**Tethered camera drone for site inspection**

**Who and why**
- Inspection contractors watch building sites and masts for hours. Battery drones keep coming down to recharge; this one stays up on power from the ground.
- They run and repair their own craft, so lost days and repair bills weigh more than the purchase price. It is a middle-priced product.
- 100 a year.

**Work in the air**
- Height: 120 m with the camera, 40 m with a further 1.91 kg slung below, which also needs 12 V.
- Wind to 8 m/s, light rain, air to 35 °C.
- A steady picture, from 25° above the horizon to straight down, and 80° to each side without turning the craft.
- Lights seen from all round at dusk.
- At most 5 kg with the camera, without tether and payload.

**Ground box (exists)**
- Tether: coaxial, 3.2 mm, 0.5 mm² of copper each way, 400 V at the craft, no data. The winch pulls with up to 100 N.
- Dock: a funnel with a flat floor 110 mm across, a tether hole in its middle, and a wall that rises at 28° to a mouth 700 mm across. The winched craft must centre itself and stand level.
- Room, rotors turning: 850 mm wide, 700 mm long, 360 mm high.

**Power on board**
- 25 V, as in the rest of the fleet. The rotors may draw 2,880 W.

**Safety**
- If the tether's power fails, it lands at 1.5 m/s, with energy for twice the way down.
- One failed motor or motor controller still allows a controlled landing.
- A stop button on the ground box takes power from every drive.

**Repair**
- Hand tools only. Propellers and tether change without opening the body; a motor changes without rewiring its arm.

# The design

**What the tether adds to the load**

I budget 3.96 kg for the craft with its camera. The tether's copper weighs 9 g/m, and insulation, braid and jacket about 7 g/m more, so 120 m hang 1.9 kg on it. That gives 5.9 kg with the camera at 120 m, and 3.96 + 1.91 + 0.64 = 6.5 kg with full payload at 40 m.

At 8 m/s the tether's 0.38 m² catches about 16 N. Half of that reaches the craft and its own drag adds some 4 N, so it leans about 12°. For strength I take 18 N per rotor, 100 N from the winch, and 60 N upward on one leg tip that meets the funnel first.

**Eight rotors in the outline of four**

The 700 mm length limits the rotors. Propellers of 304 mm on centres 327 mm apart leave 23 mm between tips.

Four large motors could give similar thrust, but one failure would bring the craft down. Eight rotors in a flat ring would need about 1,100 mm. So each of four arms carries one rotor above and one below, turning oppositely. The arms stand 53° off the nose line, which spreads the front legs 106° apart and clears the camera's view between them.

I took 0.23 N·m at 10,000 rpm for each rotor; the motor is rated for 0.25. But a common 12 × 4.5 inch propeller needs about twice that torque at this speed. At equal power it turns slower with more torque, so the match of motor and propeller has to be worked out again. Eight shafts give 1.93 kW over 0.29 m² of disc. At 65 percent efficiency the thrust is (2 × 1.2 × 0.29 × (0.65 × 1,930)²)^⅓ = 103 N, or 10.5 kg: 1.6 times the heaviest case. On the sagging battery I estimate 7.7 kg.

**Arms that stay straight and carry their wires**

Each arm is a 15 mm square aluminium tube with 1 mm walls. Square tube can't twist in its clamps, and its bore takes two motor leads and the light's wires. Two rotors lift 36 N, 203 mm beyond the inner locating hole. There the section modulus is 190 mm³, so the stress is 7,300 / 190 = 38 MPa. Even tripled at the hole's edge, 115 MPa stays under the 275 MPa at which 6061-T6 yields, and its swing of ±58 MPa under a fatigue strength of about 95. The tube is sawn and drilled.

A single centre plate would take this moment in bending. Two laser-cut plates, each 1.9 mm thick and 17 mm apart, turn it into 7.3 N·m / 18.9 mm = 390 N of push and pull in their planes. The speed controllers lie between them and shed heat into them. Milled root clamps and motor mounts grip the tubes, and shallow studs fix their length.

**One foot for tether, dock and landing**

Legs at the corners of the body would leave the tether's entry and the centring to separate parts. A central pylon does all three jobs. The tether enters on the lift axis, and four rods rise at the funnel's 28°. The foot rests on the floor with the rubber caps just over 2 mm clear of the wall.

With 60 N on its tip, a rod of 12 mm with 1 mm walls sees 53 N × 264 mm / 88 mm³ = 160 MPa at the socket. I choose 7075-T6 for this, which yields near 500 MPa; whether the printed socket bears the same 14 N·m has to be worked out.

The pylon is tall and mostly air, so it is filament-printed upright, in weatherproof ASA. Inside it a push-pull plug takes the winch's pull, and a bush with a 10 mm bell radius guides the tether.

**From 400 V to 25 V**

The rotors take 2,880 / 25 = 115 A. A bought 3 kW converter hangs under a milled aluminium cooler, inside a milled collar. In loaded hover I estimate 44 W of loss. The cooler's ribbed flanks alone have about 0.0085 m² and, at 40 W/m²K, would give 0.34 W/K, a rise near 130 K. Two folded fin packs add 0.045 m², and a blower drives air through them and out between the ribs. I estimate 2 W/K and 22 K.

A 22.2 V, 3 Ah battery sits aft, against the camera's weight. Converter and battery join the bus through ideal diodes, so the change-over needs no switching.

**A camera that looks past its own craft**

The gimbal hangs under the nose and turns in pan, roll and tilt on three equal direct-drive motors, each with two thin bearings and an angle sensor. Gears would add play. The heaviest axis, pan, turns about 0.24 kg. Even if all of it lay 50 mm out, reaching 90°/s in 0.1 s takes 0.01 N·m, against 0.04 rated.

Four dampers of 6 N/mm carry about 0.26 kg: √(24,000 / 0.26) / 2π = 48 Hz. At 125 Hz, where I put the rotors' hover, about a sixth of their shaking passes; slower propellers would pass more. The camera's leads run through the hollow shafts of the pan and tilt motors and hang in slack loops between them.

**Shells for a hundred craft a year**

Hull, cover and belly are sintered in PA12 with 2 mm walls. At this volume moulds for such large shells would not pay, and thermoforming can't make the posts and ribs inside.

Nylon grows more than the aluminium arms: 0.000087 × 244 mm × 50 K = 1.1 mm. The shells therefore stop 1.4 mm short of each motor pod. Slotted screw holes take up the unequal shrinkage of hull and cover. An upstanding lip, foam tape, weirs and drains deal with rain. A 40 mm fan draws air in under the front arms and blows it out at the tail.

**Building it and taking it apart**

Each arm is built aside with motors, light and leads, then laid between the plates. The frame drops into the hull. The belly follows from below; tapered pins guide it while two floating power plugs find their sockets. The gimbal enters from below, turns a quarter and is screwed to its dampers from above. Cover, pylon, tether and propellers close the order.

A propeller has two screws. To change the tether, loosen a set screw, unplug, lift the bush into the pylon's window and take it out there, while the tether leaves by a slit below. For a motor, take off the upper propellers and the cover, undo four pod screws and four motor screws, and unplug it in the pod. Belly, battery and pylon come off together by four screws, once the gimbal is turned to one side.

**Check against the brief**

- Room: met. 738 × 631 mm over the turning blades, 319 mm high.
- Mass: met. The budget is 3.96 kg; the single pieces add up to an estimated 4.2 kg, 6 percent over my budget but under 5 kg.
- Height and payload: met by calculation, thrust and climb limit to be tested. Full payload at 120 m would make 7.8 kg, more than the battery can hold up, so the two can't be combined. If the tether's power failed there, the craft would fall, so the flight controller ends the climb at 40 m whenever the throttle needed to hover shows a payload. The payload hangs from four M4 threads under the hull, beside a 12 V socket.
- Wind, rain, 35 °C and hours of hover: to be tested.
- Camera: in full wind the craft leans 12°, which would leave a tilt of 30° up and 90° down only 18° and 78°. The tilt therefore reaches 25 + 12 = 37° up and 90 + 12 = 102° down, each 4° short of its stop, and the pan 90° to each side. Steadiness, and free movement of camera and leads at both ends of the tilt, are to be tested. Straight ahead the range is met by calculation. To the side it is partly missed: a front rod's tip comes within about 5° of the horizon, and above about 11° the front rotors turn in the picture. That is in level hover: in a full side wind the 12° lean brings the rotors down to about 1° below the horizon on the windward side, and lifts the rod's tip to about 7° above it on the other. A lower camera would only bring the rods further into view, so I ask the buyer: will such side views do?
- Lights: the lenses' arcs overlap all round; brightness to be tested.
- Dock: the shape fits the funnel, and the gap under the caps lets the standing craft lean by about 1° at most; centring to be tested. The plug's latch holds 250 N against the winch's 100 N; the path on through pylon, belly and hull is to be tested.
- Power: 8 × 360 = 2,880 W, met. The converter has only 120 W left for everything else; supplies, charger and blower can take about 110 W of it, which has to be measured.
- Landing on battery: met by calculation. Hover at 120 m takes about 1.1 kW, so nine tenths of 66.6 Wh last 196 s; 160 s are needed. At 4.2 kg, and with 60 W for the electronics, it is still about 175 s. With full payload about three minutes remain, enough to land but not to finish a job.
- One failure: to be tested, and thin; with full payload, missed. With one rotor of each pair the thrust falls to 0.63 × 10.5 = 6.6 kg, against 5.9 and 6.5 kg. If the craft does weigh 4.2 kg, the case with payload comes to 6.8 kg and isn't covered. The motors must give more than 360 W each for the length of a landing, and the speed controllers, their supply posts and the motor leads must carry it, while all eight together stay held to 2,880 W. How much more, with a reserve for steering, has to be worked out, and it will add weight.
- Stop: the button cuts the tether's power and, by radio, opens a wired loop that holds the battery's switch closed; to be tested.
- Repair: hex keys, a cross-head driver and spanners do for every screw and nut. Met for propellers and tether. The motor is to be tested: for a lower one, the light must be tipped up on its short leads to free the screws.
- Price: not costed.

The weakest assumption is the converter: 3 kW in 61 × 54 × 15 mm and 190 g. Cased units are larger and weigh 300 g or more, so it may need a board of its own.

The model that follows doesn't yet have the stronger drives that one failure calls for, nor a converter of proven size. It can't be released until both are settled and the buyer has agreed to the side views.

design.py (build123d, millimetres) builds the pieces and their assembly, and ends with product, the parts list, where each made piece names the folder of its shop programs. Its other words: bodies: what moves as one, the first standing still; joins: how the copies of a body hold; joints: a tree, each at 0 in the pose drawn; holds_by: the pair that keeps a setting, or hand, or load; flexible: thin and springy; cables: drawn only; order: each copy with the way it comes from, and how far; show: about six seconds of the product at work; yearly: how many are made in a year; spec: the ratings, loads, sizes and flows of such a product; turn: leaves its place by turning; drives: what moves each axis; tools: tool points with their payload; balances: it walks, flies, swims or balances. Part 1 of 4:

FILE: design.py
"""Tethered camera drone with four coaxial rotor pairs, a three-axis gimbal and a docking pylon.

The nose points to -x. The airframe's shells and the pylon are built about the tether's axis, from the pylon's foot.
"""
import functools
import math

from build123d import *


UP, DOWN = (Align.CENTER, Align.CENTER, Align.MIN), (Align.CENTER, Align.CENTER, Align.MAX)
SIDES = (1, -1)
FLIP = Rot(180, 0, 0)

# Screw holes and fits
M3_CLEAR, M4_CLEAR, M25_CLEAR = 3.4, 4.5, 2.9
M3_COARSE = 3.6  # ISO 273 coarse, between the two large shells
INSERT_HOLE, INSERT_L, INSERT_BOSS = 4, 4, 9  # brass heat-set insert M3
M4_INSERT = (5, 6)  # hole and length
TUNNEL_BORE, TUNNEL_D, TUNNEL_END = 7.4, 10.4, 4  # sunk way for an M3 cap screw and its driver
M3_LIMITER, M4_LIMITER, LIMITER_HEAD = (4.8, 3.2, 7), (6, 4.3, 9), 1  # outside, bore and head of the brass sleeves that take a screw's preload off the plastic
PILOT, TAPPING_CLEAR, TAPPING_BOSS = 1.7, 2.5, 5.6  # thread-forming screw 2.2
PLAY = 0.3  # between a printed piece and its neighbour
LEAD_IN = 0.4
SHEET, CLINCH_HOLE = 1.9, 4.2  # the hole takes a self-clinching M3 nut or standoff
GRIP = 0.02  # of a plug in its socket, a side

# Layout
ARM_Z = 279  # middle of the arms
ARM_ANGLE = 53  # off the nose line
MOTOR_R = 272
ARMS = {"front left": 180 + ARM_ANGLE, "front right": 180 - ARM_ANGLE, "rear right": ARM_ANGLE, "rear left": -ARM_ANGLE}

# Hull: rows of (station, top, half ridge, half width, knuckle, half keel, bottom)
WALL = 2
CREST_Z, BEVEL_W, BEVEL_H = 281.5, 2.5, 3.5
KEEL_Z = 245.5
WAIST = [(-30, 312, 32, 116.5, 261, 76, KEEL_Z), (0, 310, 32, 103, 261, 92, KEEL_Z), (30, 308.5, 32, 116.5, 261, 76, KEEL_Z)]  # flows from one arm into the next
NOSE = [(-166, 285, 12, 22, 266, 14, 254), (-156, 287, 14, 30, 262, 23, KEEL_Z), (-68, 314.5, 30, 66, 261, 48, KEEL_Z), WAIST[0]]
TAIL = [WAIST[-1], (54, 307, 32, 70, 261, 50, KEEL_Z), (150, 301.5, 22, 40, 261, 30, KEEL_Z), (170, 300.5, 14, 24, 272, 16, 262)]
FAIRING = [(24, 307, 14, 40, 260, 33, 252), (72, 305, 14, 54, 260, 47, 252), (262, 290.5, 9, 18, 275, 12, 266.5)]
SEAM_Z, LIP_T, LIP_H = 277, 1.2, 3  # the hull's lip stands up inside the cover and sheds rain outward
GASKET_T, GASKET_FITTED = 1, 0.7
COVER_SCREWS = [(-92, 35), (-92, -35), (158, 0)]  # from below
COVER_SLOT = 4.4  # the screws from below pass slots that point to the middle, as hull and cover shrink unequally
WAIST_SCREWS, WAIST_GRIP, WAIST_HEAD = [(0, s * 94) for s in SIDES], 8, 6.2  # from above
FAIRING_SCREW = (170, 15)  # along and across each arm
RIB_H, KEY_HOLE = 9, 4  # ribs over the keel, and ways for a key to the pods' lower screws
WEIR_R, DRAIN, COAMING_H = 204, 3, 3  # rain that gets in at a pod stops at the weir and drains
HULL_DRAINS = [(x, s * y) for x, y in ((-12, 82), (12, 82), (72, 43.5)) for s in SIDES]
SIDE_VENT_X, SIDE_VENT_Z, SIDE_VENT_PITCH, SIDE_VENT = 104.5, 242.5, 4, (5, 1.8)
ARM_VENT_R, ARM_VENT_T, ARM_VENT = 118, (5, 12, 19), (34, 3)  # air inlets under the front arms
TAIL_VENT_X, TAIL_VENT_Y, TAIL_VENT = 159.5, (7.5, 12, 16.5, 21), (16, 3)  # air outlets under the tail
END_VENT_Y, END_VENT_Z, END_VENT = 11, (266, 271), (14, 3)  # and in its end
HARD_POINTS = [(a * 24, b * 58) for a in SIDES for b in SIDES]  # four M4 for a payload that straddles the belly
PAYLOAD_SOCKET_AT, PAYLOAD_SOCKET_HOLE, ARMING_AT, ARMING_HOLE = (0, 55), 10.2, (0, 76), 12.2

# Belly
BELLY_TOP, BELLY_FLOOR = 238, 185
BELLY_PROFILE = [(-81, 247), (-67.5, 207.5), (-37, BELLY_FLOOR), (36, BELLY_FLOOR), (104, 191), (151.5, 247)]
BELLY_PLAN = [(-90, 27), (-45, 42), (50, 42), (160, 28)]  # half widths at the top
BELLY_LEAN, BELLY_EDGE, SKIRT = 4, 2.5, 1
HATCH_X = (-73.5, 131)  # opening between hull and belly
BELLY_SCREWS = [(x, s * 30) for x in (-54, 60) for s in SIDES]
GUIDE_PINS, GUIDE_D, GUIDE_TIP, GUIDE_L, GUIDE_TAPER, GUIDE_LUG = [(-68, 0), (124, 0)], 6, 2, 16, 7, 12  # find the hull before the power plugs meet
BELLY_DRAINS = [(x, s * 18) for x in (-46, 52, 109.5) for s in SIDES]
BLOWER_AT, BLOWER_Z, BLOWER_D, BLOWER_H, BLOWER_WALL, BLOWER_MOUTH = (76, -4), 193, 49, 15, 1.2, 20
BLOWER_EYE, BLOWER_WHEEL, BLOWER_HUB, BLOWER_EARS, BLOWER_EAR_Z = 32, 40, 20, [(20, s * 20) for s in SIDES], 200
GRILLE_D, GRILLE_SLOT, GRILLE_PITCH, GRILLE_SLOTS = 36, 3, 4.6, 7  # the blower's intake

# Cooler and collar
COOLER_X, COOLER_W, COOLER_H, COOLER_R, COOLER_CHAMFER = (-42, 48), 90, 20.5, 7, 4
GROOVES, GROOVE_PITCH, GROOVE_W, GROOVE_DEEP, GROOVE_H = 7, 9.5, 5, 9.5, 18  # they break into the pocket and let its air out
POCKET_X, POCKET_W, POCKET_CROSS, POCKET_R, COOLER_FLOOR = (-38.5, 44.5), 59, (63, 75), 5, 6.5
PORT_Y, PORT_Z = (1.5, 19.5), BLOWER_Z + 1  # where the blower blows in
FOLD_T, FOLD_PITCH, FOLD_H, FOLDS, FOLD_L, FOLD_Y = 0.3, 1.6, 13.6, 38, 22, 13  # a pack of folded fins on each side of the air's channel
OUTLET_BOSS_AT, OUTLET_BOSS, OUTLET_HOLE = (-22, -6), 13, 13.5  # the converter's leads rise here
LID_SLOT_AT, LID_SLOT = (-28.5, -7.5), (14, 6.5)  # and pass the pocket's lid, in sealant
LEDGE_SCREWS = [(x, s * 33.5) for x in (-35.5, 41.5) for s in SIDES]
LEDGE_Z = BELLY_FLOOR + COOLER_H
SADDLE_Z = LEDGE_Z + WALL
COLLAR, COLLAR_H, COLLAR_R, COLLAR_EDGE = (70, 80), 18, 7, 0.8
COLLAR_BORE, COLLAR_BORE_R, COLLAR_LUG = (62, 72), 3.5, (28, 27.5)  # hollow for the converter; width of the two lugs in it, and where they begin
PYLON_SCREWS = [(a * 9, b * 31.5) for a in SIDES for b in SIDES]  # through head and collar into the cooler
COLLAR_Z = BELLY_FLOOR - COLLAR_H

# Pylon
NECK_Z, NECK, HEAD_RIM, HEAD_GRIP, SPIGOT_H = 157, (45, 74), 1, 5, 2
FIN_T, FIN_BLEND, FIN_TOP_R = 9, 14, 29
ROD_RISE, ROD_FOOT_R = 28, 33  # the rods' axes leave the floor on this radius
FIN_KNEE, SOCKET_MOUTH, SOCKET_DEEP, SOCKET_D, SOCKET_BORE = 58, 77, 50, 16, 12.4  # the first two along the rod
SOCKET_ROWS = [(-8, 8, 6), (24, SOCKET_D, 17), (46, SOCKET_D, 24), (59, SOCKET_D, 24), (66, SOCKET_D, 13), (SOCKET_MOUTH, SOCKET_D, 8.5)]  # along the rod, width, top over its axis
ROD_D, ROD_WALL, ROD_L = 12, 1, 311
CAP_D, CAP_L, CAP_END, CAP_BORE, CAP_EDGE = 16.5, 30, 3, 11.6, 1.2
WINDOW_Z, WINDOW_W, WINDOW_R = (38, 110.5), (20.5, 23, 17), 4  # widths at the sill, the middle and the roof
SLOTS, SLOT, SLOT_LEAN, SLOT_FIRST, SLOT_STEP = 4, (22, 4.5), 20, (34, 115), (8.5, -22.3)
TETHER_D, TETHER_HANG, TETHER_SLIT = 3.2, 31, 3.6
FOOT_CORE, HEAD_CORE = 21, 25  # stock round the guide bush and round the well
ANCHOR_D, ANCHOR_FLANGE, ANCHOR_FLANGE_H, ANCHOR_BORE, ANCHOR_L = 15, 18.5, 3, 11, 28
ANCHOR_Z = WINDOW_Z[1] + ANCHOR_L  # above it a well holds the slack of the socket's lead
COUPLING_THREAD, COUPLING_PITCH, COUPLING_STUD, COUPLING_TAPPED = 12, 1, 8, 10  # M12 x 1
COUPLING_TAIL, COUPLING_NOSE = (10, 14), (7, 11)  # diameter and length of the socket's tail and the plug's nose
COUPLING_STEPS = ((13, 2), (9, 3.2), (12, 2))  # diameter and height of the socket's flange, the plug's neck and its release collar
BUSH_D, BUSH_L, BUSH_FLANGE, BUSH_FLANGE_H = 15, WINDOW_Z[0], 18, 2
BUSH_BORE, BUSH_MOUTH, BELL_R, BELL_ANGLE = 4.5, 1.5, 10, 58  # the tether bends over the bell at the foot
BUSH_GROOVE, BUSH_SCREW_Z, BUSH_SCREW_L = (13, 4), 22, 10  # diameter and width of the groove for its set screw

# Frame
SPAR, SPAR_WALL, SPAR_R, SPAR_L = 15, 1, 52, 190
STUD_D, STUD_H, STUD_EDGE, STUD_HOLE, STUD_IN = 4, 0.9, 0.3, 4.2, 17  # locates a spar, this far from each end
CHANNEL_W, CLAMP_GAP, SQUEEZE = SPAR + 0.3, 0.25, 0.15  # a root clamp, and each half of a pod, stop so far short, and grip a tube that is 0.2 under size
CLAMP_L, CLAMP_W, CLAMP_BASE, CLAMP_HOLE = 2 * STUD_IN, 30, 2, (12.5, 11.3)
CLAMP_H, CLAMP_R, CLAMP_TAP = CLAMP_BASE + SPAR - CLAMP_GAP, SPAR_R + STUD_IN, 7.5
UPPER_Z = ARM_Z + SPAR / 2  # underside of the upper plate
DECK_Z = UPPER_Z + SHEET
SHELF_Z = ARM_Z - SPAR / 2 - CLAMP_BASE  # top of the lower plate
LOWER_Z = SHELF_Z - SHEET
TONGUE_X, TONGUE_W, TONGUE_ROOT, PLATE_R = (-93, 113), 49, 62, 4
CABLE_WAY_X = 46
MIDDLE_GROMMET, LARGE_GROMMET, GROMMET_LIP = (20, 15, 25), (25, 19, 31), 2  # hole, bore, flange
LINER, LINER_BORE, LINER_L, LINER_FLANGE, LINER_FLANGE_T = 12.5, 10.9, 21, 14.6, 1  # guards the leads from a spar's end and from its stud holes
LINER_SLIT = 4  # it goes over the leads once their plugs have passed the bare tube

# Motor pod
POD_R, POD_H, POD_EDGE = 27, 14, 1.5  # of one half
POD_BORE_R, POD_FLOOR = 24.8, 2.5
POD_GAP = 1.4  # hull and cover end so far short of a pod, as nylon grows more than the spars in the heat
LENS_ANGLE, LENS_H, LENS_R, LENS_TIP, LENS_WALL = 72, 9.6, 33, 1.5, 1.6  # half angle and half height
TAIL_L, SPINE_W, SPINE_H, EAR_W, EAR_H, EAR_START, EAR_R, NECK_R = 60, 19, 9, 33, 5, 32, 3, 3.3
EAR_SCREWS, EAR_Y = (-38, -55), 12.7
LEAD_X, LEAD_HOLE, SHAFT_HOLE = -16, 12, 7  # the motor's plug passes the lead's hole
SEAL_BORE, SEAL_SQUEEZE, LOOP_R = 4.8, 0.5, 7  # the seal in that hole, and the bends of the motor's lead in the pod
POD_STUD_X = SPAR_R + SPAR_L - STUD_IN - MOTOR_R
LENS_SCREW_ANGLE, LENS_SEAT_R = 61, 28.5
CARRIER_X, CARRIER_H, CARRIER_POST, CARRIER_WINDOW = 10, 18, 7, (11, 10)
SHELF_X, SHELF_W, SHELF_T, SHELF_RAIL = (-20, -10), 21, 1.6, 4  # carries the sockets of both motors
LIGHT_X, LIGHT_BOARD, LIGHT_HOLE_Y = 16.5, (29, 16), 10.5
PCB = 1.6

# Rotor motor 3506, and propeller 12 x 4.5 inch
MOTOR_D, MOTOR_H, MOTOR_BASE, MOTOR_BASE_H, MOTOR_PCD = 41.5, 18, 28, 4, 19
STATOR_D, STATOR_STACK, MOTOR_TUBE, MOTOR_TUBE_H = 35, 6, 12, 14.5
MOTOR_SHAFT, MOTOR_PILOT, MOTOR_BEARING = 4, 7.5, (9, 4)
SEAT_D, SEAT_H, PROP_SCREW_X = 18, 3, 6
PROP_PITCH, HUB_D, HUB_H = 114, 20, 5
BLADE_ROOT, BLADE_STEP, BLADE_TWIST = 8, 12, 1.1  # the twist rises by so many degrees a millimetre until the pitch is reached
BLADE = [(11, 3.4), (17, 3), (26, 2.6), (30, 2.2), (29, 2), (27, 1.8), (24.5, 1.6), (22, 1.5), (19.5, 1.3), (17, 1.2), (14, 1.1), (10.5, 0.9), (5, 0.7)]  # chord, thickness
PROP_ANGLES = {"front left": (62, -43), "front right": (-52, 37), "rear right": (50, -45), "rear left": (-62, 43)}  # upper, lower

# Gimbal
PAN_X, PAN_Z = -131, 244  # the pan motor's turning face
ROLL_X, ROLL_Z = -85, 186.5  # the roll motor's base
TILT_X, TILT_Z, TILT_POSE = -141, 183, 5
TILT_Y = -9  # the camera sits off the roll axis and so balances its motor
GM_D, GM_H, GM_BASE, GM_TOP, GM_PCD, GM_BORE, GM_SHAFT, GM_BEARING = 35, 15, 3.2, 3, 19, 6.4, 8, (12, 3.5)  # gimbal motor 2804
GM_GRIP, GM_HEAD, GM_ROOM = 3, 5.4, 36  # wall under its screws, their counterbore, and its pocket
DISC_R, DISC_T, PAN_ARM_W = 18.5, 6, 18
RING_R, RING_T = 22, 8
PAN_ARM_BACK = [(30, 0), (46.5, -7.5), (53.5, -24), (55, -42)]
PAN_ARM_FRONT = [(41, -42), (41, -24), (36.5, -12), (24, -DISC_T)]
EYE_AT, EYE, EYE_HOLE = (34.5, 7, -28), (14, 4, 11), 5.5
ROLL_CAP_D, ROLL_CAP_L, ROLL_CAP_BOSS = 29, 7.5, 4
CUP_D, CUP_L, CUP_EDGE = 38.5, 12, 3
LUG_Y, LUG_Z, LUG_H, LUG_T, LUG_SCREWS = 41, 6, 12, 6, (28, 36)
TILT_ARM_T, FOOT_L, FOOT_Y = 4, 10, 24
CAMERA_L, CAMERA_CUT, CAMERA_EDGE = 51, 14.5, 1.5
CAMERA_SECTION = [(11, -27.5), (20, -16), (22, -4), (22, 4), (20, 16), (11, 27.5)]
CAMERA_Y = CAMERA_SECTION[2][0]
CAMERA_SCREWS = [(-19, 20.5), (17, 20.5), (-19, -20.5), (5, -20.5)]
CONE_D, CONE_L = (34, 26), 7
BARREL_D, BARREL_X, BARREL_GROOVE, GLASS_D = 22.6, -52.5, -41, 17
BLOCK, BLOCK_L, IMU, IMU_AT = 30, 32, (12, 14), (8, 7)  # camera block and inertial sensor
CAMERA_PAD, CAMERA_PAD_X = (16, 14), -2.5  # foam that presses the block onto the tray's ribs
DAMPER_D, DAMPER_H, DAMPER_THREAD, DAMPER_WAIST, GEL_WAIST = 8, 8, 3.5, 6.4, 5
DAMPERS = [(a * 21, b * 11.5) for a in SIDES for b in SIDES]
DAMPING_PLATE, DAMPING_R = (51, 32), 4.5  # it enters the nose crosswise from below and is turned a quarter
DAMPING_Z, PAN_HOLE = PAN_Z + GM_H, 39
PAN_STOP_R, PAN_STOP_D, PAN_STOP_H = 22.3, 5, 4.5  # keeps the unpowered gimbal from winding up its leads
ROLL_RANGE, TILT_RANGE = 35, (TILT_POSE - 102, TILT_POSE + 37)  # the tilt makes up for a lean of 12 in full wind
ROLL_OVER, ROLL_FINGER, ROLL_FINGER_R, ROLL_NOTCH = 2, 4, 18.5, 3  # a finger on the cup meets the ends of a notch in the ring so far past the range
TILT_OVER, TILT_STOP_R, TILT_STOP_D, TILT_FINGER_ANGLE, TILT_LUG_H = 10, 21, 4, 16, 4  # a finger on the tilt arm meets two lugs on the camera so far past the range

# Electrics
STACK = 30.5  # the usual square of flight stacks
ESC_HOLES = [(a * STACK / 2, b * STACK / 2) for a in SIDES for b in SIDES]
FC_HOLES = [(round(STACK / math.sqrt(2), 1) * a, round(STACK / math.sqrt(2), 1) * b) for a, b in ((1, 0), (0, 1), (-1, 0), (0, -1))]
ESC, ESC_T, ESC_CORNER_R, ESC_TAB, ESC_PAD = (60, 56), 2, 30, (18, 8), (4.5, 32)
ESC_SWITCH, GAP_PAD, GAP_PAD_T = (5, 5.5, 1), (34, 24), (2.5, 3)  # each controller's switches press a pad onto the nearer frame plate; the upper pad takes up the scatter of the whole stack
SPACER_D, SHORT_SPACER, SPACER_L, SHORT_POST, LONG_POST = 6, 3, 7, 8, 12
DRIVER_Z, GNSS_Z = LOWER_Z + SHORT_POST, UPPER_Z + SHORT_POST
ESC_Z = (SHELF_Z + SHORT_SPACER, SHELF_Z + SHORT_SPACER + ESC_T + SPACER_L)
MR30, MR30_SOCKET_R, MR30_PLUG_L, MR30_NOSE = (11, 5.2), 34, 8, 4
LEAD_RISE = (SHELF_T + MR30[1]) / 2  # of each motor's lead over the middle of its spar
FC, FC_Z = (60, 50), DECK_Z + DAMPER_H
SOCKET, SOCKET_WALL, PLUG_IN, PLUG_OUT = (5, 7, 2.8), 0.5, 3.5, 1.5  # small keyed signal socket: depth, width, height
GNSS_X, GNSS, GNSS_HOLES = -71, 36, [(-14.5, 14.5), (14.5, -14.5)]
DRIVER_X, DRIVER, DRIVER_HOLES = -75, (34, 40), [(-8, -16), (8, 16)]
CASE_X, CASE, CASE_EARS, CASE_EAR_T = 85, (52, 30, 10), [(19, 18.5), (-19, -18.5)], 2  # computer and radio
ANTENNA_X, ANTENNA_Z, ANTENNA = 118, 269, (28, 10, 1)
FAN_X, FAN_Z, FAN_S, FAN_T, FAN_P, FAN_HOLE, FAN_BORE, FAN_HUB, FAN_ARM = 138, 269, 40, 10, 32, 3.5, 37.4, 21, 2
POWER_BOARD, POWER_R, POWER_Z = (160, 90), 5, SHELF_Z - LONG_POST - PCB
POWER_TOP = POWER_Z + PCB
POWER_HOLES = [(a * 44, b * 27) for a in SIDES for b in SIDES]
BUS_POST_AF, BUS_POST_L, BUS_POST_TAP = 5.5, [round(z - POWER_TOP) for z in ESC_Z], (7.5, 8)
MATE_AT, MATE, MATE_PITCH, MATE_WALL, MATE_PLUG_L = (-43, 9), (28, 13, 13), 16, 1.5, 10  # the two blind-mate power connectors
MATE_PIN, MATE_SIGNAL_PIN, MATE_SIGNALS = 5, 0.8, [(a * 1.25, b * 1.5) for a in SIDES for b in SIDES]
MATE_GAP, MATE_FLOAT, MATE_FLANGE, MATE_FLANGE_T = 1.2, 0.6, 1, 3  # the gap lies within the contacts' wipe, and lets the belly's seam close first
MATE_PLACES, PLUG_END_Z = [(MATE_AT[0], s * MATE_AT[1]) for s in (-1, 1)], POWER_Z - MATE[2] - MATE_GAP - MATE_PLUG_L  # converter, battery
BRIDGE_T, BRIDGE_WEB, LEAD_SLOT = 3, 5, 6  # holds both plugs, so that they mate as the belly goes on
BRIDGE_EYE_AT, BRIDGE_EYE = (-40, 221), 9
KEEPER, KEEPER_Z, KEEPER_T, KEEPER_SCREW_Y = (36, 46), PLUG_END_Z + MATE_FLANGE_T + 0.2, 5, 20.3
MATE_HOLE, MATE_SIGNAL_HOLE, M3_BOARD, M25_BOARD = MATE_PIN + 0.2, MATE_SIGNAL_PIN + 0.2, 3.2, 2.7
OUTLET_X, OUTLET_Y = 70, (27.5, 34.5, 41.5)  # the power board's corners stand out from under the frame, so that a finger reaches its outlets from above
OUTLETS = {name: (a * OUTLET_X, b * OUTLET_Y[row]) for name, a, b, row in (
    ("gimbal", -1, -1, 0), ("radio", 1, 1, 0), ("computer", 1, -1, 0), ("flight controller", 1, 1, 1), ("payload", -1, 1, 0), ("arming switch", -1, 1, 1), ("stop receiver", -1, -1, 1),
    ("light 1", -1, -1, 2), ("light 2", -1, 1, 2), ("light 3", 1, 1, 2), ("light 4", 1, -1, 2))}
CONVERTER, CONVERTER_EAR = (61, 54, 15), 3.5
CONVERTER_SCREWS = [(a * 26, b * 22) for a in SIDES for b in SIDES]
INLET_PLUG = (13, 15, 10, 7)  # body and nose: diameter, length
TRAY_FOOT, TRAY_T, TRAY_EAR_T, TRAY_RIM, TRAY_RIB_X = 2, 2, 3, 7, 107
TRAY_Z, TRAY_GRIP = SADDLE_Z + TRAY_FOOT, WALL + TRAY_FOOT + TRAY_EAR_T + LIMITER_HEAD
BATTERY_X, BATTERY, BATTERY_LEAD_Z = 45, (130, 44, 36), 5
STRAP_X, STRAP_Y, STRAP_W, PAD_T, PAD_FITTED = (20, 84), 27.5, 14, 3, 2
STRAP_Z = TRAY_Z + TRAY_T + BATTERY[2] + PAD_FITTED
CHARGER_X, CHARGER_Z, CHARGER = -4, 224, (36, 20, 8)
SENSOR_AT, SENSOR_Z, SENSOR_EAR_H, SENSOR_LENS_L = (110, 20), 258.5, 6, 3.5  # along and across a rear arm, clear of the rod below it
BEACON, BEACON_EARS, BEACON_LENS = (22, 22, 11), [(0, 15), (0, -15)], 10
RANGER, RANGER_EARS, RANGER_EYES, RANGER_LENS = (16, 26, 11), [(0, 17), (0, -17)], 6.5, 8
TAPED_AT, COMPASS, STOP_RECEIVER = (152, 20), (14, 12, 1.2), (24, 14, 6)  # along and across an arm, far from the heavy currents


# ---------------------------------------------------------------- helpers
def turned(r, t, angle):
    """The place r along and t across an arm that stands at this angle."""
    c, s = math.cos(math.radians(angle)), math.sin(math.radians(angle))
    return (r * c - t * s, r * s + t * c)


def mirrored(x, y):
    """A place by the rear right arm, and its like by the others, in the order of ARMS."""
    return [(-x, -y), (-x, y), (x, y), (x, -y)]


def shifted(places, x, y=0):
    return [(x + u, y + v) for u, v in places]


def circle_of(diameter):
    """Four holes on a pitch circle, on the diagonals."""
    return [turned(diameter / 2, 0, 45 + 90 * k) for k in range(4)]


def inset(points, by):
    """A counterclockwise polygon with each side moved inward."""
    moved = []
    for a, b, c in zip(points[-1:] + points[:-1], points, points[1:] + points[:1]):
        m, n = ((Vector(*q) - Vector(*p)).normalized().rotate(Axis.Z, 90) for p, q in ((a, b), (b, c)))
        corner = Vector(*b) + (m + n) * (by / (1 + m.dot(n)))
        moved.append((corner.X, corner.Y))
    return moved


def both_sides(half):
    """A whole outline from its right half, listed from the bottom up."""
    return half + [(-u, v) for u, v in reversed(half)]


def posts(places, diameter, low, high, mode=Mode.ADD, on=Plane.XY):
    """Round posts, or holes, from low to high, in the piece that is being built."""
    with Locations(*[on.location * Pos(u, v, low) for u, v in places]):
        Cylinder(diameter / 2, high - low, align=UP, mode=mode)


def holes(places, diameter, low, high, on=Plane.XY):
    posts(places, diameter, low, high, Mode.SUBTRACT, on)


def block(x, y, z, mode=Mode.ADD):
    """A block between limits, in the piece that is being built."""
    with Locations((sum(x) / 2, sum(y) / 2, sum(z) / 2)):
        Box(abs(x[1] - x[0]), abs(y[1] - y[0]), abs(z[1] - z[0]), mode=mode)


def slots(length, width, places, low, high, on=Plane.XY):
    """Round-ended slots along x, from low to high, in the piece that is being built."""
    with BuildSketch(on.offset(low)) as row:
        with Locations(*places):
            SlotOverall(length, width)
    extrude(row.sketch, high - low, mode=Mode.SUBTRACT)


def about(middle, size):
    return (middle - size / 2, middle + size / 2)


def insert_holes(places, face, way=-1):
    """Holes for heat-set inserts in a face, which they enter upward (1) or downward (-1)."""
    holes(places, INSERT_HOLE, *sorted((face, face + way * (INSERT_L + 1.5))))


CENTRE = [(0, 0)]
ALL = (-400, 400)
ALONG_Y = Plane((0, 0, 0), (1, 0, 0), (0, 1, 0))
COVER_PLACES = COVER_SCREWS + mirrored(*turned(*FAIRING_SCREW, ARM_ANGLE))
CLAMP_INNER, CLAMP_OUTER = ([turned(CLAMP_R + way * CLAMP_HOLE[0], s * CLAMP_HOLE[1], a) for a in ARMS.values() for s in SIDES] for way in (-1, 1))
SENSORS = [Rot(0, 0, s * ARM_ANGLE) * Pos(SENSOR_AT[0], -s * SENSOR_AT[1], SENSOR_Z) * Rot(0, 0, 90) for s in SIDES]  # beacon camera, rangefinder
SENSOR_EARS = [tuple((frame * Pos(*ear)).position)[:2] for frame, ears in zip(SENSORS, (BEACON_EARS, RANGER_EARS)) for ear in ears]
MOTORS = [turned(MOTOR_R, 0, a) for a in ARMS.values()]


# ---------------------------------------------------------------- hull and cover
def faceted(rows, wall, ends=(1, 1), ruled=True):
    """A faceted body along x through the rows; with a wall, the room inside it, which is shorter at its closed ends."""
    sections = []
    for k, (x, top, ridge, half, knuckle, keel, bottom) in enumerate(rows):
        bevel = min(BEVEL_H, 0.4 * (top - CREST_Z))
        outline = both_sides([(keel, bottom), (half, knuckle), (half, CREST_Z), (half - BEVEL_W, CREST_Z + bevel), (ridge, top)])
        x += wall * (ends[0] * (k == 0) - ends[1] * (k == len(rows) - 1))
        with BuildSketch(Plane.YZ.offset(x)) as row:
            Polygon(*inset(outline, wall), align=None)
        sections.append(row.sketch)
    with BuildPart() as body:
        loft(sections, ruled=ruled)
    return body.part


@functools.cache
def airframe(wall=0):
    """The fuselage with its four tapered arms."""
    lengths, fairing = (faceted(NOSE, wall, (1, 0)), faceted(WAIST, wall, (0, 0), ruled=False), faceted(TAIL, wall, (0, 1))), faceted(FAIRING, wall)
    with BuildPart() as body:
        for length in lengths:
            add(length)
        for angle in ARMS.values():
            add(fairing.rotate(Axis.Z, angle))
    return body.part


@functools.cache
def seam_plan(wall):
    """The airframe's outline at the seam, so far inside its skin."""
    return section(airframe(wall), Plane.XY.offset(SEAM_Z)).moved(Pos(0, 0, -SEAM_Z))


def seam_band(outer, inner, low, high):
    """A band round the airframe, between two depths under its skin; the pods cut it in four."""
    plans = seam_plan(outer), seam_plan(inner)
    with BuildPart() as band:
        with BuildSketch(Plane.XY.offset(low)):
            add(plans[0])
            add(plans[1], mode=Mode.SUBTRACT)
            with Locations(*MOTORS):
                Circle(POD_R + POD_GAP, mode=Mode.SUBTRACT)
        extrude(amount=high - low, dir=(0, 0, 1))
    return band.part


def belly_plan(by):
    return inset([(x, -y) for x, y in BELLY_PLAN] + BELLY_PLAN[::-1], by)


def belly_body(by):
    """The belly's wedge, with each face moved inward; it stands a little above its seam."""
    (_, top), lean = BELLY_PROFILE[0], math.tan(math.radians(BELLY_LEAN))
    with BuildPart() as body:
        for z in (BELLY_FLOOR - WALL, top + WALL):
            with BuildSketch(Plane.XY.offset(z)):
                Polygon(*belly_plan(by + (BELLY_TOP - z) * lean), align=None)
        loft()
        with BuildSketch(Plane.XZ):
            Polygon(*inset(BELLY_PROFILE, by), align=None)
        extrude(amount=ALL[1], both=True, mode=Mode.INTERSECT)
    return body.part


def make_lower_hull():
    skin, inside, skirt = airframe(), airframe(WALL), belly_body(-SKIRT)
    floor, rim, dampers, fan = KEEL_Z + WALL, SEAM_Z - GASKET_FITTED, shifted(DAMPERS, PAN_X), about(FAN_X + FAN_T / 2, FAN_T + 2 * WALL + PLAY)
    ledge, lip = seam_band(WALL / 2, WALL + PLAY + LIP_T, rim - LIP_T, rim), seam_band(WALL + PLAY, WALL + PLAY + LIP_T, rim, SEAM_Z + LIP_H)
    lap, arms = belly_plan(WALL + 2 * PLAY), [Plane.XY.rotated((0, 0, angle)) for angle in ARMS.values()]
    with BuildPart() as room:
        add(inside)
        holes(COVER_PLACES + WAIST_SCREWS, TUNNEL_D, KEEL_Z, ARM_Z)
        holes(CLAMP_OUTER, TUNNEL_D, KEEL_Z, LOWER_Z)  # posts under the frame
        with BuildSketch(Plane.XY.offset(KEEL_Z)):  # ribs from each post to the nearest lug of the belly, and from each hard point to a post and to the coaming
            for start, ends in [*[(post, BELLY_SCREWS) for post in CLAMP_OUTER], *[((x, y), ends) for x, y in HARD_POINTS for ends in (CLAMP_OUTER, [(x, math.copysign(BELLY_PLAN[1][1] - WALL, y))])]]:
                end = min(ends, key=lambda place: math.dist(place, start))
                SlotCenterPoint([(u + v) / 2 for u, v in zip(start, end)], start, WALL)
            with Locations(*HARD_POINTS):
                Circle(TUNNEL_D / 2)
        extrude(amount=RIB_H, mode=Mode.SUBTRACT)
        with BuildSketch(Plane.XY.offset(KEEL_Z)):  # coaming round the hatch
            Polygon(*lap, align=None)
            with Locations((sum(HATCH_X) / 2, 0)):
                Rectangle(HATCH_X[1] - HATCH_X[0] + 2 * LIP_T, 200, mode=Mode.INTERSECT)
        extrude(amount=WALL + COAMING_H, mode=Mode.SUBTRACT)
        with Locations(*[arm.location * Pos(WEIR_R, 0, ARM_Z - SPAR / 2 - 2 * PLAY) for arm in arms]):
            Box(LIP_T, 2 * FAIRING[1][3], ARM_Z - KEEL_Z, align=DOWN, mode=Mode.SUBTRACT)
        holes(dampers, INSERT_BOSS, KEEL_Z, DAMPING_Z - DAMPER_H)
        holes(SENSOR_EARS, TAPPING_BOSS, KEEL_Z, SENSOR_Z + SENSOR_EAR_H)
        block((fan[0], fan[0] + WALL), about(0, 100), (KEEL_Z, rim - LIP_T / 2), Mode.SUBTRACT)  # bulkhead
        block(fan, about(0, FAN_S + 2 * WALL + PLAY), (KEEL_Z, ARM_Z), Mode.SUBTRACT)  # fan's cradle
    with BuildPart() as keel:
        add(skirt)
        block(ALL, ALL, (BELLY_TOP, KEEL_Z + WALL / 2), Mode.INTERSECT)
    with BuildPart() as hatch:
        with BuildSketch(Plane.XY.offset(BELLY_TOP - LIP_H)):
            Polygon(*belly_plan(WALL + 2 * PLAY + LIP_T), align=None)
            with Locations((sum(HATCH_X) / 2, 0)):
                Rectangle(HATCH_X[1] - HATCH_X[0], 200, mode=Mode.INTERSECT)
            with Locations(*[(x, y + math.copysign(TUNNEL_D, y)) for x, y in BELLY_SCREWS]):  # lugs for the belly's screws
                SlotCenterToCenter(2 * TUNNEL_D, TUNNEL_D + 1, rotation=90, mode=Mode.SUBTRACT)
            with Locations(*[(x + math.copysign(GUIDE_LUG, x), y) for x, y in GUIDE_PINS]):  # and for its guide pins
                SlotCenterToCenter(2 * GUIDE_LUG, GUIDE_LUG, mode=Mode.SUBTRACT)
        extrude(amount=floor + COAMING_H + 1 - BELLY_TOP + LIP_H)
    with BuildPart() as hull:
        add(skin)
        add(keel.part)
        with BuildSketch(Plane.XY.offset(BELLY_TOP - WALL)):  # lap that locates the belly
            Polygon(*lap, align=None)
            with Locations((sum(HATCH_X) / 2, 0)):
                Rectangle(HATCH_X[1] - HATCH_X[0] + 2 * LIP_T, 200, mode=Mode.INTERSECT)
            with Locations(*BELLY_SCREWS):
                Rectangle(TUNNEL_D + 2, 4 * TUNNEL_D, mode=Mode.SUBTRACT)
        extrude(amount=WALL)
        add(room.part, mode=Mode.SUBTRACT)
        split(bisect_by=Plane.XY.offset(rim), keep=Keep.BOTTOM)
        add(hatch.part, mode=Mode.SUBTRACT)
        holes(MOTORS, 2 * (POD_R + POD_GAP), KEEL_Z, ARM_Z)
        add(ledge)
        add(lip)
        posts(COVER_PLACES + WAIST_SCREWS, INSERT_BOSS, rim, SEAM_Z)  # the cover stops on these, and so squeezes its gasket no further
        holes(COVER_PLACES, TUNNEL_BORE, BELLY_TOP, SEAM_Z - TUNNEL_END)
        for x, y in COVER_PLACES:
            slots(COVER_SLOT, M3_COARSE, [(math.hypot(x, y), 0)], BELLY_TOP, SEAM_Z + 1, Plane.XY.rotated((0, 0, math.degrees(math.atan2(y, x)))))
        for arm in arms:  # ways for the frame's screws
            holes([(CLAMP_R + CLAMP_HOLE[0], s * CLAMP_HOLE[1]) for s in SIDES], TUNNEL_BORE, BELLY_TOP, LOWER_Z - TUNNEL_END + LIMITER_HEAD, arm)
        holes(CLAMP_OUTER, M3_LIMITER[0], BELLY_TOP, LOWER_Z + 1)
        insert_holes(WAIST_SCREWS, SEAM_Z)
        insert_holes(BELLY_SCREWS, BELLY_TOP, 1)
        holes(HARD_POINTS, M4_INSERT[0], KEEL_Z, KEEL_Z + M4_INSERT[1] + 1.5)
        holes(GUIDE_PINS[:1], GUIDE_D + 2 * PLAY, BELLY_TOP - WALL, floor + COAMING_H)
        slots(GUIDE_D + 6 * PLAY, GUIDE_D + 2 * PLAY, GUIDE_PINS[1:], BELLY_TOP - WALL, floor + COAMING_H)
        with Locations(*[(x, y, BELLY_TOP - WALL) for x, y in GUIDE_PINS]):
            Cone(GUIDE_D / 2 + PLAY + 1, GUIDE_D / 2, 1 + PLAY, align=UP, mode=Mode.SUBTRACT)
        holes(dampers, INSERT_HOLE, KEEL_Z - 1, DAMPING_Z)
        holes([(PAN_X, 0)], PAN_HOLE, KEEL_Z - 1, DAMPING_Z)
        with BuildSketch(Plane.XY.offset(KEEL_Z - 1)):  # way in for the damping plate
            with Locations((PAN_X, 0)):
                RectangleRounded(DAMPING_PLATE[1] + 2 * PLAY, DAMPING_PLATE[0] + 2 * PLAY, DAMPING_R)
        extrude(amount=DAMPING_Z - KEEL_Z, mode=Mode.SUBTRACT)
        posts([(PAN_X - PAN_STOP_R, 0)], PAN_STOP_D, KEEL_Z - PAN_STOP_H, floor - 1)
        holes([turned(MOTOR_R + x, -y, a) for a in ARMS.values() for x, y in EAR_CLEAR], KEY_HOLE, KEEL_Z, ARM_Z - EAR_H)
        holes(HULL_DRAINS + [turned(WEIR_R + DRAIN, 0, a) for a in ARMS.values()], DRAIN, KEEL_Z, LOWER_Z)
        holes([PAYLOAD_SOCKET_AT], PAYLOAD_SOCKET_HOLE, KEEL_Z, floor)
        holes([ARMING_AT], ARMING_HOLE, KEEL_Z, floor)
        holes(SENSOR_EARS, PILOT, SENSOR_Z, SENSOR_Z + SENSOR_EAR_H)
        holes(CENTRE, BEACON_LENS + 1, -2 * SENSOR_LENS_L, 0, Plane(SENSORS[0]))
        holes([(0, s * RANGER_EYES) for s in SIDES], RANGER_LENS + 1, -2 * SENSOR_LENS_L, 0, Plane(SENSORS[1]))
        block(about(FAN_X + FAN_T / 2, FAN_T + PLAY), about(0, FAN_S + PLAY), (FAN_Z - FAN_S / 2, ARM_Z), Mode.SUBTRACT)
        holes([(0, FAN_Z)], FAN_BORE - 1, fan[0] - 1, fan[1] + 1, Plane.YZ)
        with BuildSketch(Plane.XZ):  # air inlets in the skirt
            with Locations((SIDE_VENT_X, SIDE_VENT_Z)), GridLocations(SIDE_VENT_PITCH, 0, 3, 1):
                SlotOverall(*SIDE_VENT, rotation=70)
        extrude(amount=BELLY_PLAN[1][1], both=True, mode=Mode.SUBTRACT)
        for arm in arms[:2]:
            slots(*ARM_VENT, [(ARM_VENT_R, s * t) for t in ARM_VENT_T for s in SIDES], KEEL_Z, LOWER_Z, arm)
        slots(*TAIL_VENT, [(TAIL_VENT_X, s * y) for y in TAIL_VENT_Y for s in SIDES], KEEL_Z, END_VENT_Z[0] - 2)
        slots(*END_VENT, [(s * END_VENT_Y, z) for z in END_VENT_Z for s in SIDES], TAIL[-1][0] - WALL, TAIL[-1][0], Plane.YZ)
    return hull.part


def make_top_cover():
    skin, inside, wall = airframe(), airframe(WALL), about(FAN_X - (WALL + PLAY) / 2, WALL)
    with BuildPart() as room:
        add(inside)
        holes(COVER_PLACES + WAIST_SCREWS, INSERT_BOSS, SEAM_Z - 1, ALL[1])
        block(wall, about(0, 100), (SEAM_Z + LIP_H + PLAY, ALL[1]), Mode.SUBTRACT)  # bulkhead
        block(wall, about(0, 2 * FAN_S - 2), (SEAM_Z, SEAM_Z + LIP_H + PLAY), Mode.SUBTRACT)
        block((wall[1], FAN_X + FAN_T), (-8, -8 + WALL), (FAN_Z + FAN_S / 2 + PLAY, ALL[1]), Mode.SUBTRACT)  # keeps the fan in its cradle
        posts([(0, FAN_Z)], FAN_BORE - 1, *wall, on=Plane.YZ)
        block(wall, about(CASE_SOCKET_Y, 5), (FAN_Z, DECK_Z + 7))  # way for the fan's lead
    with BuildPart() as cover:
        add(skin)
        add(room.part, mode=Mode.SUBTRACT)
        split(bisect_by=Plane.XY.offset(SEAM_Z), keep=Keep.TOP)
        holes(MOTORS, 2 * (POD_R + POD_GAP), KEEL_Z, ALL[1])
        insert_holes(COVER_PLACES, SEAM_Z, 1)
        holes(WAIST_SCREWS, M3_COARSE, SEAM_Z, ALL[1])
        holes(WAIST_SCREWS, WAIST_HEAD, SEAM_Z + WAIST_GRIP, ALL[1])
    return cover.part


def gasket(axis, end):
    """One of the four lengths of foam tape on the hull's rim."""
    band = seam_band(0, WALL, 0, GASKET_T)
    with BuildPart() as tape:
        add(band.solids().sort_by(axis)[end])
    return tape.part


# ---------------------------------------------------------------- belly, cooler and collar
def make_belly():
    skin, inside, ears, pin_foot = belly_body(0), belly_body(WALL), shifted(BLOWER_EARS, *BLOWER_AT), BELLY_TOP - WALL
    with BuildPart() as room:
        add(inside)
        holes(BELLY_SCREWS, TUNNEL_D, BELLY_FLOOR, ALL[1])
        holes(GUIDE_PINS, INSERT_BOSS, BELLY_FLOOR, pin_foot - 1)
        holes(ears, TAPPING_BOSS, BELLY_FLOOR, BLOWER_EAR_Z)
        block((COOLER_X[0] - WALL, COOLER_X[1] + WALL), ALL, (BELLY_FLOOR, SADDLE_Z), Mode.SUBTRACT)  # saddle, which is the lid of the cooler's pocket
        block(about(TRAY_RIB_X, WALL), ALL, (BELLY_FLOOR, TRAY_Z), Mode.SUBTRACT)
    with BuildPart() as belly:
        add(skin)
        fillet([e for e in belly.edges() if e.center().Z < BELLY_TOP], BELLY_EDGE)
        add(room.part, mode=Mode.SUBTRACT)
        split(bisect_by=Plane.XY.offset(BELLY_TOP), keep=Keep.BOTTOM)
        block((COOLER_X[0] - PLAY, COOLER_X[1] + PLAY), ALL, (0, LEDGE_Z), Mode.SUBTRACT)
        block((COOLER_X[1], COOLER_X[1] + WALL), PORT_Y, (PORT_Z, LEDGE_Z), Mode.SUBTRACT)
        slots(*LID_SLOT, [LID_SLOT_AT], LEDGE_Z, SADDLE_Z)
        holes(LEDGE_SCREWS, M3_LIMITER[0] + LEAD_IN, LEDGE_Z, SADDLE_Z)
        holes(BELLY_SCREWS, TUNNEL_BORE, 0, BELLY_TOP - TUNNEL_END + LIMITER_HEAD)
        holes(BELLY_SCREWS, M3_LIMITER[0], 0, BELLY_TOP + 1)
        posts(GUIDE_PINS, GUIDE_D, pin_foot - 1, pin_foot + GUIDE_L - GUIDE_TAPER)
        with Locations(*[(x, y, pin_foot + GUIDE_L) for x, y in GUIDE_PINS]):
            Cone(GUIDE_D / 2, GUIDE_TIP / 2, GUIDE_TAPER, align=DOWN)
        holes(ears, PILOT, BLOWER_EAR_Z - 6, BLOWER_EAR_Z + 1)
        holes(BELLY_DRAINS, DRAIN, 0, LEDGE_Z)
        for k in range(GRILLE_SLOTS):
            y = (k - (GRILLE_SLOTS - 1) / 2) * GRILLE_PITCH
            slots(math.sqrt(GRILLE_D ** 2 - 4 * y ** 2), GRILLE_SLOT, shifted([(0, y)], *BLOWER_AT), 0, BLOWER_Z)
    return belly.part


def cooler_outline():
    with BuildSketch() as outline:
        with Locations((sum(COOLER_X) / 2, 0)):
            RectangleRounded(COOLER_X[1] - COOLER_X[0], COOLER_W, COOLER_R)
    return outline.sketch


def cooler_pocket():
    with BuildSketch() as pocket:
        with Locations((sum(POCKET_X) / 2, 0)):
            RectangleRounded(POCKET_X[1] - POCKET_X[0], POCKET_W, POCKET_R)
        RectangleRounded(*POCKET_CROSS, POCKET_R)
    return pocket.sketch


GROOVE_X = [(k - (GROOVES - 1) / 2) * GROOVE_PITCH for k in range(GROOVES)]
LEDGE_THREAD, LEDGE_DRILL = 7.5, 10


def make_cooler():
    """Heat sink of the converter, which hangs under its floor. Air comes in at the rear, passes the fins in its pocket, and leaves between its ribs."""
    outline, pocket = cooler_outline(), cooler_pocket()
    with BuildPart() as cooler:
        extrude(outline, COOLER_H)
        extrude(pocket.moved(Pos(0, 0, COOLER_FLOOR)), COOLER_H, mode=Mode.SUBTRACT)
        with BuildSketch():
            with Locations(*[(x, s * COOLER_W / 2) for x in GROOVE_X for s in SIDES]):
                SlotOverall(2 * GROOVE_DEEP, GROOVE_W, rotation=90)
        extrude(amount=GROOVE_H, mode=Mode.SUBTRACT)
        with BuildSketch(Plane.XZ):  # follows the belly's slope
            Polygon((COOLER_X[0], 0), (COOLER_X[0] + COOLER_CHAMFER, 0), (COOLER_X[0], COOLER_CHAMFER), align=None)
        extrude(amount=COOLER_W, both=True, mode=Mode.SUBTRACT)
        block((POCKET_X[1], COOLER_X[1]), PORT_Y, (PORT_Z - BELLY_FLOOR, COOLER_H), Mode.SUBTRACT)
        holes([OUTLET_BOSS_AT], OUTLET_HOLE, 0, COOLER_FLOOR)
        holes(CONVERTER_SCREWS, 3, 0, COOLER_FLOOR)
        holes(PYLON_SCREWS, 4, 0, COOLER_FLOOR)
        holes(LEDGE_SCREWS, 3, COOLER_H - LEDGE_THREAD, COOLER_H)
        holes(LEDGE_SCREWS, 2.5, COOLER_H - LEDGE_DRILL, COOLER_H)
    return cooler.part


def make_fin_pack():
    """A strip folded to and fro, with flat crests."""
    with BuildPart() as pack:
        with BuildSketch(Plane.XZ):
            with Locations(*[(k * FOLD_PITCH, FOLD_H / 2) for k in range(FOLDS)]):
                Rectangle(FOLD_T, FOLD_H)
            with Locations(*[((k + 0.5) * FOLD_PITCH, FOLD_T / 2 if k % 2 else FOLD_H - FOLD_T / 2) for k in range(FOLDS - 1)]):
                Rectangle(FOLD_PITCH, FOLD_T)
        extrude(amount=-FOLD_L)
    return pack.part


def collar_outline():
    with BuildSketch() as outline:
        RectangleRounded(*COLLAR, COLLAR_R)
    return outline.sketch


def collar_hollow():
    with BuildSketch() as hollow:
        Rectangle(*COLLAR_BORE)
        with GridLocations(0, 2 * COLLAR_LUG[1] + COLLAR[1], 1, 2):
            Rectangle(COLLAR_LUG[0], COLLAR[1], mode=Mode.SUBTRACT)
        fillet(hollow.vertices(), COLLAR_BORE_R)
    return hollow.sketch


def make_collar():
    """Houses the converter, and is clamped between the pylon's head and the cooler."""
    outline, hollow = collar_outline(), collar_hollow()
    with BuildPart() as collar:
        extrude(outline, COLLAR_H)
        chamfer(collar.edges().filter_by(Plane.XY), COLLAR_EDGE)
        extrude(hollow, COLLAR_H, mode=Mode.SUBTRACT)
        holes(PYLON_SCREWS, M4_CLEAR, 0, COLLAR_H)
    return collar.part


STRAP_PLACES = [(x, s * STRAP_Y) for x in STRAP_X for s in SIDES]
KEEPER_SCREWS = [(MATE_AT[0], s * KEEPER_SCREW_Y) for s in SIDES]

def make_battery_tray():
    """It stands on feet, so that air parts the pack from the cooler's lid."""
    (length, width, _), ears = BATTERY, [x for x, _ in LEDGE_SCREWS]
    foot, front, seat, top = INSERT_BOSS - 1, BATTERY_X - length / 2 - PLAY, PLUG_END_Z - TRAY_Z, KEEPER_Z - TRAY_Z
    room_x, room_y = about(MATE_AT[0], MATE[0] + 2 * (MATE_FLANGE + MATE_FLOAT)), MATE_AT[1] + MATE[1] / 2 + MATE_FLANGE + MATE_FLOAT
    ear_y = (room_y, LEDGE_SCREWS[0][1] + foot / 2)
    with BuildPart() as tray:
        with BuildSketch():
            with Locations((BATTERY_X, 0)):
                RectangleRounded(length + 2 * (PLAY + 1.5), width + 2 * (PLAY + 1.5), 1.5)
        extrude(amount=TRAY_T + TRAY_RIM)
        with BuildSketch():
            with Locations(*[((min(ears) + max(ears)) / 2, s * sum(ear_y) / 2) for s in SIDES]):
                RectangleRounded(max(ears) - min(ears) + foot, ear_y[1] - ear_y[0], 2)
            with Locations(*[(x, 0) for x in STRAP_X]):
                SlotCenterToCenter(2 * STRAP_Y, foot, rotation=90)
        extrude(amount=TRAY_EAR_T)
        posts(LEDGE_SCREWS, foot - PLAY, -TRAY_FOOT, 0)
        posts(STRAP_PLACES, foot, 0, STRAP_Z - TRAY_Z)
        block(about(BATTERY_X, length + 2 * PLAY), about(0, width + 2 * PLAY), (TRAY_T, ALL[1]), Mode.SUBTRACT)
        block((min(ears), BATTERY_X), (WALL, room_y), (TRAY_T + 2, ALL[1]), Mode.SUBTRACT)  # way for the battery's leads
        with BuildSketch():
            with Locations((BATTERY_X + 15, 0)):
                RectangleRounded(30, width - 14, 4)
        extrude(amount=TRAY_T, mode=Mode.SUBTRACT)
        for y, height in ((-room_y - WALL / 2, top), (0, seat), (room_y + WALL / 2, top)):  # the plugs' bridge: three walls with their feet, seat and web
            block((room_x[0], front), about(y, WALL), (0, height))
            block((COOLER_X[0] - WALL, COOLER_X[0] + WALL), about(y, WALL), (-TRAY_FOOT, 0))
        block(room_x, about(0, 2 * room_y), (seat - BRIDGE_T, seat))
        block((room_x[1], room_x[1] + WALL), about(0, 2 * room_y), (seat - BRIDGE_WEB, top))
        posts(KEEPER_SCREWS, TAPPING_BOSS, seat - BRIDGE_WEB, top)
        slots(MATE[0] + MATE_PITCH, LEAD_SLOT, shifted(MATE_PLACES, -MATE_PITCH / 2 - 1), seat - BRIDGE_T, seat)
        holes([(BRIDGE_EYE_AT[0], TRAY_Z - BRIDGE_EYE_AT[1])], BRIDGE_EYE, -room_y - WALL, room_y + WALL, ALONG_Y)  # way for the thin leads
        holes(KEEPER_SCREWS, PILOT, top - 6, top)
        holes(LEDGE_SCREWS, M3_LIMITER[0], -TRAY_FOOT, TRAY_EAR_T)
        insert_holes(STRAP_PLACES, STRAP_Z - TRAY_Z)
    return tray.part


def make_plug_keeper():
    """Lies over the flanges of both power plugs and leaves them free to find their sockets."""
    window = mate_outline(-MATE_FLOAT)
    with BuildPart() as keeper:
        with BuildSketch():
            with Locations((MATE_AT[0], 0)):
                RectangleRounded(*KEEPER, 2)
            with Locations(*MATE_PLACES):
                add(window, mode=Mode.SUBTRACT)
        extrude(amount=KEEPER_T)
        holes(KEEPER_SCREWS, TAPPING_CLEAR, 0, KEEPER_T)
    return keeper.part


def make_battery_strap():
    with BuildPart() as strap:
        with BuildSketch():
            RectangleRounded(STRAP_W, 2 * STRAP_Y + 9, 3)
        extrude(amount=SHEET)
        holes([(0, s * STRAP_Y) for s in SIDES], M3_CLEAR, 0, SHEET)
    return strap.part


def make_battery_pad():
    with BuildPart() as pad:
        with BuildSketch():
            RectangleRounded(STRAP_W, BATTERY[1] - 4, 2)
        extrude(amount=PAD_T)
    return pad.part


# ---------------------------------------------------------------- pylon
def rod_place(angle, along):
    """On the axis of the rod under that arm, with z outward."""
    return Rot(0, 0, angle) * Pos(ROD_FOOT_R, 0, 0) * Rot(0, 90 - ROD_RISE, 0) * Pos(0, 0, along)


def fin_section(reach, z):
    """Four round-edged fins, blended into each other."""
    with BuildSketch(Plane.XY.offset(z)) as cross:
        for s in SIDES:
            SlotCenterToCenter(2 * reach, FIN_T, rotation=s * ARM_ANGLE)
        fillet([v for v in cross.vertices() if math.hypot(v.X, v.Y) < FIN_T], FIN_BLEND)
    return cross.sketch


def rod_socket():
    """Along z, with its top toward -x: egg-shaped sections that grow out of a fin's lower edge."""
    with BuildPart() as socket:
        for along, width, top in SOCKET_ROWS:
            low = (SOCKET_D - width) / 2
            with BuildSketch(Plane.XY.offset(along)):
                with BuildLine():
                    CenterArc((low, 0), width / 2, -90, 180)
                    EllipticalCenterArc((low, 0), low + top, width / 2, start_angle=90, arc_size=180)
                make_face()
        loft(ruled=True)
    return socket.part


def make_pylon():
    knee_r, knee_z = turned(FIN_KNEE, 0, ROD_RISE)
    sections = [fin_section(ROD_FOOT_R, 0), fin_section(ROD_FOOT_R + knee_r, knee_z), fin_section(FIN_TOP_R, NECK_Z)]
    socket, (sill, roof), top = rod_socket(), WINDOW_Z, COLLAR_Z + SPIGOT_H
    with BuildPart() as pylon:
        loft(sections, ruled=True)
        with Locations(*[rod_place(a, 0) for a in ARMS.values()]):
            add(socket)
        split(bisect_by=Plane.XY, keep=Keep.TOP)
        posts(CENTRE, FOOT_CORE, 0, sill)
        posts(CENTRE, HEAD_CORE, roof, NECK_Z)
        with BuildSketch(Plane.XY.offset(NECK_Z)):  # flared head
            RectangleRounded(*NECK, COLLAR_R - 2)
        with BuildSketch(Plane.XY.offset(COLLAR_Z - HEAD_RIM)) as rim:
            RectangleRounded(*[side - 2 * COLLAR_EDGE for side in COLLAR], COLLAR_R - COLLAR_EDGE)
        loft()
        extrude(rim.sketch, HEAD_RIM)
        with BuildSketch(Plane.XY.offset(COLLAR_Z)):  # spigot in the collar
            RectangleRounded(COLLAR_BORE[0] - 2 * PLAY, 2 * (COLLAR_LUG[1] - PLAY), COLLAR_BORE_R)
        extrude(amount=SPIGOT_H)
        chamfer(pylon.edges().group_by(Axis.Z)[-1], LEAD_IN)
        with BuildSketch(Plane.XZ, Plane.YZ) as window:
            with BuildLine():
                for s in SIDES:
                    ThreePointArc(*[(s * w / 2, z) for w, z in zip(WINDOW_W, (sill, (sill + roof) / 2, roof))])
                for w, z in ((WINDOW_W[0], sill), (WINDOW_W[2], roof)):
                    Line((-w / 2, z), (w / 2, z))
            make_face()
            fillet(window.vertices(), WINDOW_R / 2)
        extrude(amount=FIN_TOP_R, both=True, mode=Mode.SUBTRACT)
        for angle in ARMS.values():
            with BuildSketch(Plane.XZ.rotated((0, 0, angle))):
                with Locations(*[(SLOT_FIRST[0] + k * SLOT_STEP[0], SLOT_FIRST[1] + k * SLOT_STEP[1]) for k in range(SLOTS)]):
                    SlotOverall(*SLOT, rotation=90 - SLOT_LEAN)
            extrude(amount=FIN_T, both=True, mode=Mode.SUBTRACT)
        with Locations(*[rod_place(a, SOCKET_MOUTH) for a in ARMS.values()]):
            Cylinder(SOCKET_BORE / 2, SOCKET_DEEP, align=DOWN, mode=Mode.SUBTRACT)
            Cone(SOCKET_BORE / 2, SOCKET_BORE / 2 + LEAD_IN, LEAD_IN, align=DOWN, mode=Mode.SUBTRACT)
        holes(CENTRE, ANCHOR_D + LEAD_IN, roof - 1, top)
        holes(CENTRE, ANCHOR_FLANGE + 2 * PLAY, ANCHOR_Z - ANCHOR_FLANGE_H, top)  # well
        holes([(0, ANCHOR_Z + DRAIN / 2)], DRAIN, 0, HEAD_CORE, Plane.YZ)
        holes(CENTRE, BUSH_D + LEAD_IN, 0, sill + 1)
        block(about(0, TETHER_SLIT), (-FIN_TOP_R, 0), (0, sill), Mode.SUBTRACT)  # the tether is laid in here, while its bush is lifted
        holes([(0, -BUSH_SCREW_Z)], M3_CLEAR, 0, FIN_TOP_R, ALONG_Y)
        holes([(0, -BUSH_SCREW_Z)], INSERT_HOLE, BUSH_GROOVE[0] / 2 + BUSH_SCREW_L - INSERT_L - 1.5, FIN_TOP_R, ALONG_Y)
        holes(PYLON_SCREWS, M4_LIMITER[0], NECK_Z - 1, COLLAR_Z)
        holes(PYLON_SCREWS, M4_LIMITER[2] + LEAD_IN, NECK_Z - 0.5, COLLAR_Z - HEAD_GRIP)
    return pylon.part


def make_rod():
    with BuildPart() as rod:
        with BuildSketch():
            Circle(ROD_D / 2)
            Circle(ROD_D / 2 - ROD_WALL, mode=Mode.SUBTRACT)
        extrude(amount=ROD_L)
    return rod.part


def make_rod_cap():
    """Open at z = 0; its bore is under the rod's size, so that it grips."""
    with BuildPart() as cap:
        Cylinder(CAP_D / 2, CAP_L, align=UP)
        fillet(cap.edges().group_by(Axis.Z)[-1], CAP_EDGE)
        holes(CENTRE, CAP_BORE, 0, CAP_L - CAP_END)
        chamfer(cap.edges().group_by(Axis.Z)[0].sort_by(SortBy.RADIUS)[0], 2 * LEAD_IN)
    return cap.part


def make_tether_anchor():
    """Hangs by its flange in the pylon's well; the socket is screwed into it beforehand, on the bench. z = 0 is the flange's top."""
    with BuildPart() as anchor:
        posts(CENTRE, ANCHOR_D, -ANCHOR_L, 0)
        chamfer(anchor.edges().group_by(Axis.Z)[0], LEAD_IN)
        posts(CENTRE, ANCHOR_FLANGE, -ANCHOR_FLANGE_H, 0)
        holes(CENTRE, ANCHOR_BORE, -ANCHOR_L, 0)
        chamfer(anchor.edges().group_by(Axis.Z)[-1], LEAD_IN)
        holes(CENTRE, COUPLING_THREAD, -ANCHOR_L, -ANCHOR_L + COUPLING_TAPPED)
    return anchor.part


def bell_point(angle):
    """Radius, and height over the foot, where the bell's wall leans by this angle."""
    across, down = turned(BELL_R, 0, angle)
    return BUSH_BORE / 2 + BELL_R - across, turned(BELL_R, 0, BELL_ANGLE)[1] - down


def make_guide_bush():
    """Lines the pylon's foot from the sill down, and stays on its tether; z = 0 is the underside of its flange."""
    with BuildPart() as bush:
        posts(CENTRE, BUSH_D, -BUSH_L, 0)
        chamfer(bush.edges().group_by(Axis.Z)[0], LEAD_IN / 2)
        posts(CENTRE, BUSH_FLANGE, 0, BUSH_FLANGE_H)
        chamfer(bush.edges().group_by(Axis.Z)[-1], LEAD_IN)
        with BuildSketch(Plane.XZ.shift_origin((0, 0, -BUSH_L))):
            with BuildLine():
                bell, top = [bell_point(angle) for angle in (0, BELL_ANGLE / 2, BELL_ANGLE)], BUSH_L + BUSH_FLANGE_H
                ThreePointArc(*bell)
                Polyline(bell[-1], (0, 0), (0, top), (BUSH_BORE / 2 + BUSH_MOUTH, top), (BUSH_BORE / 2, top - BUSH_MOUTH), bell[0])
            make_face()
            with Locations((BUSH_GROOVE[0] / 2, BUSH_SCREW_Z)):
                Rectangle(BUSH_D, BUSH_GROOVE[1], align=(Align.MIN, Align.CENTER))
        revolve(axis=Axis.Z, mode=Mode.SUBTRACT)
    return bush.part
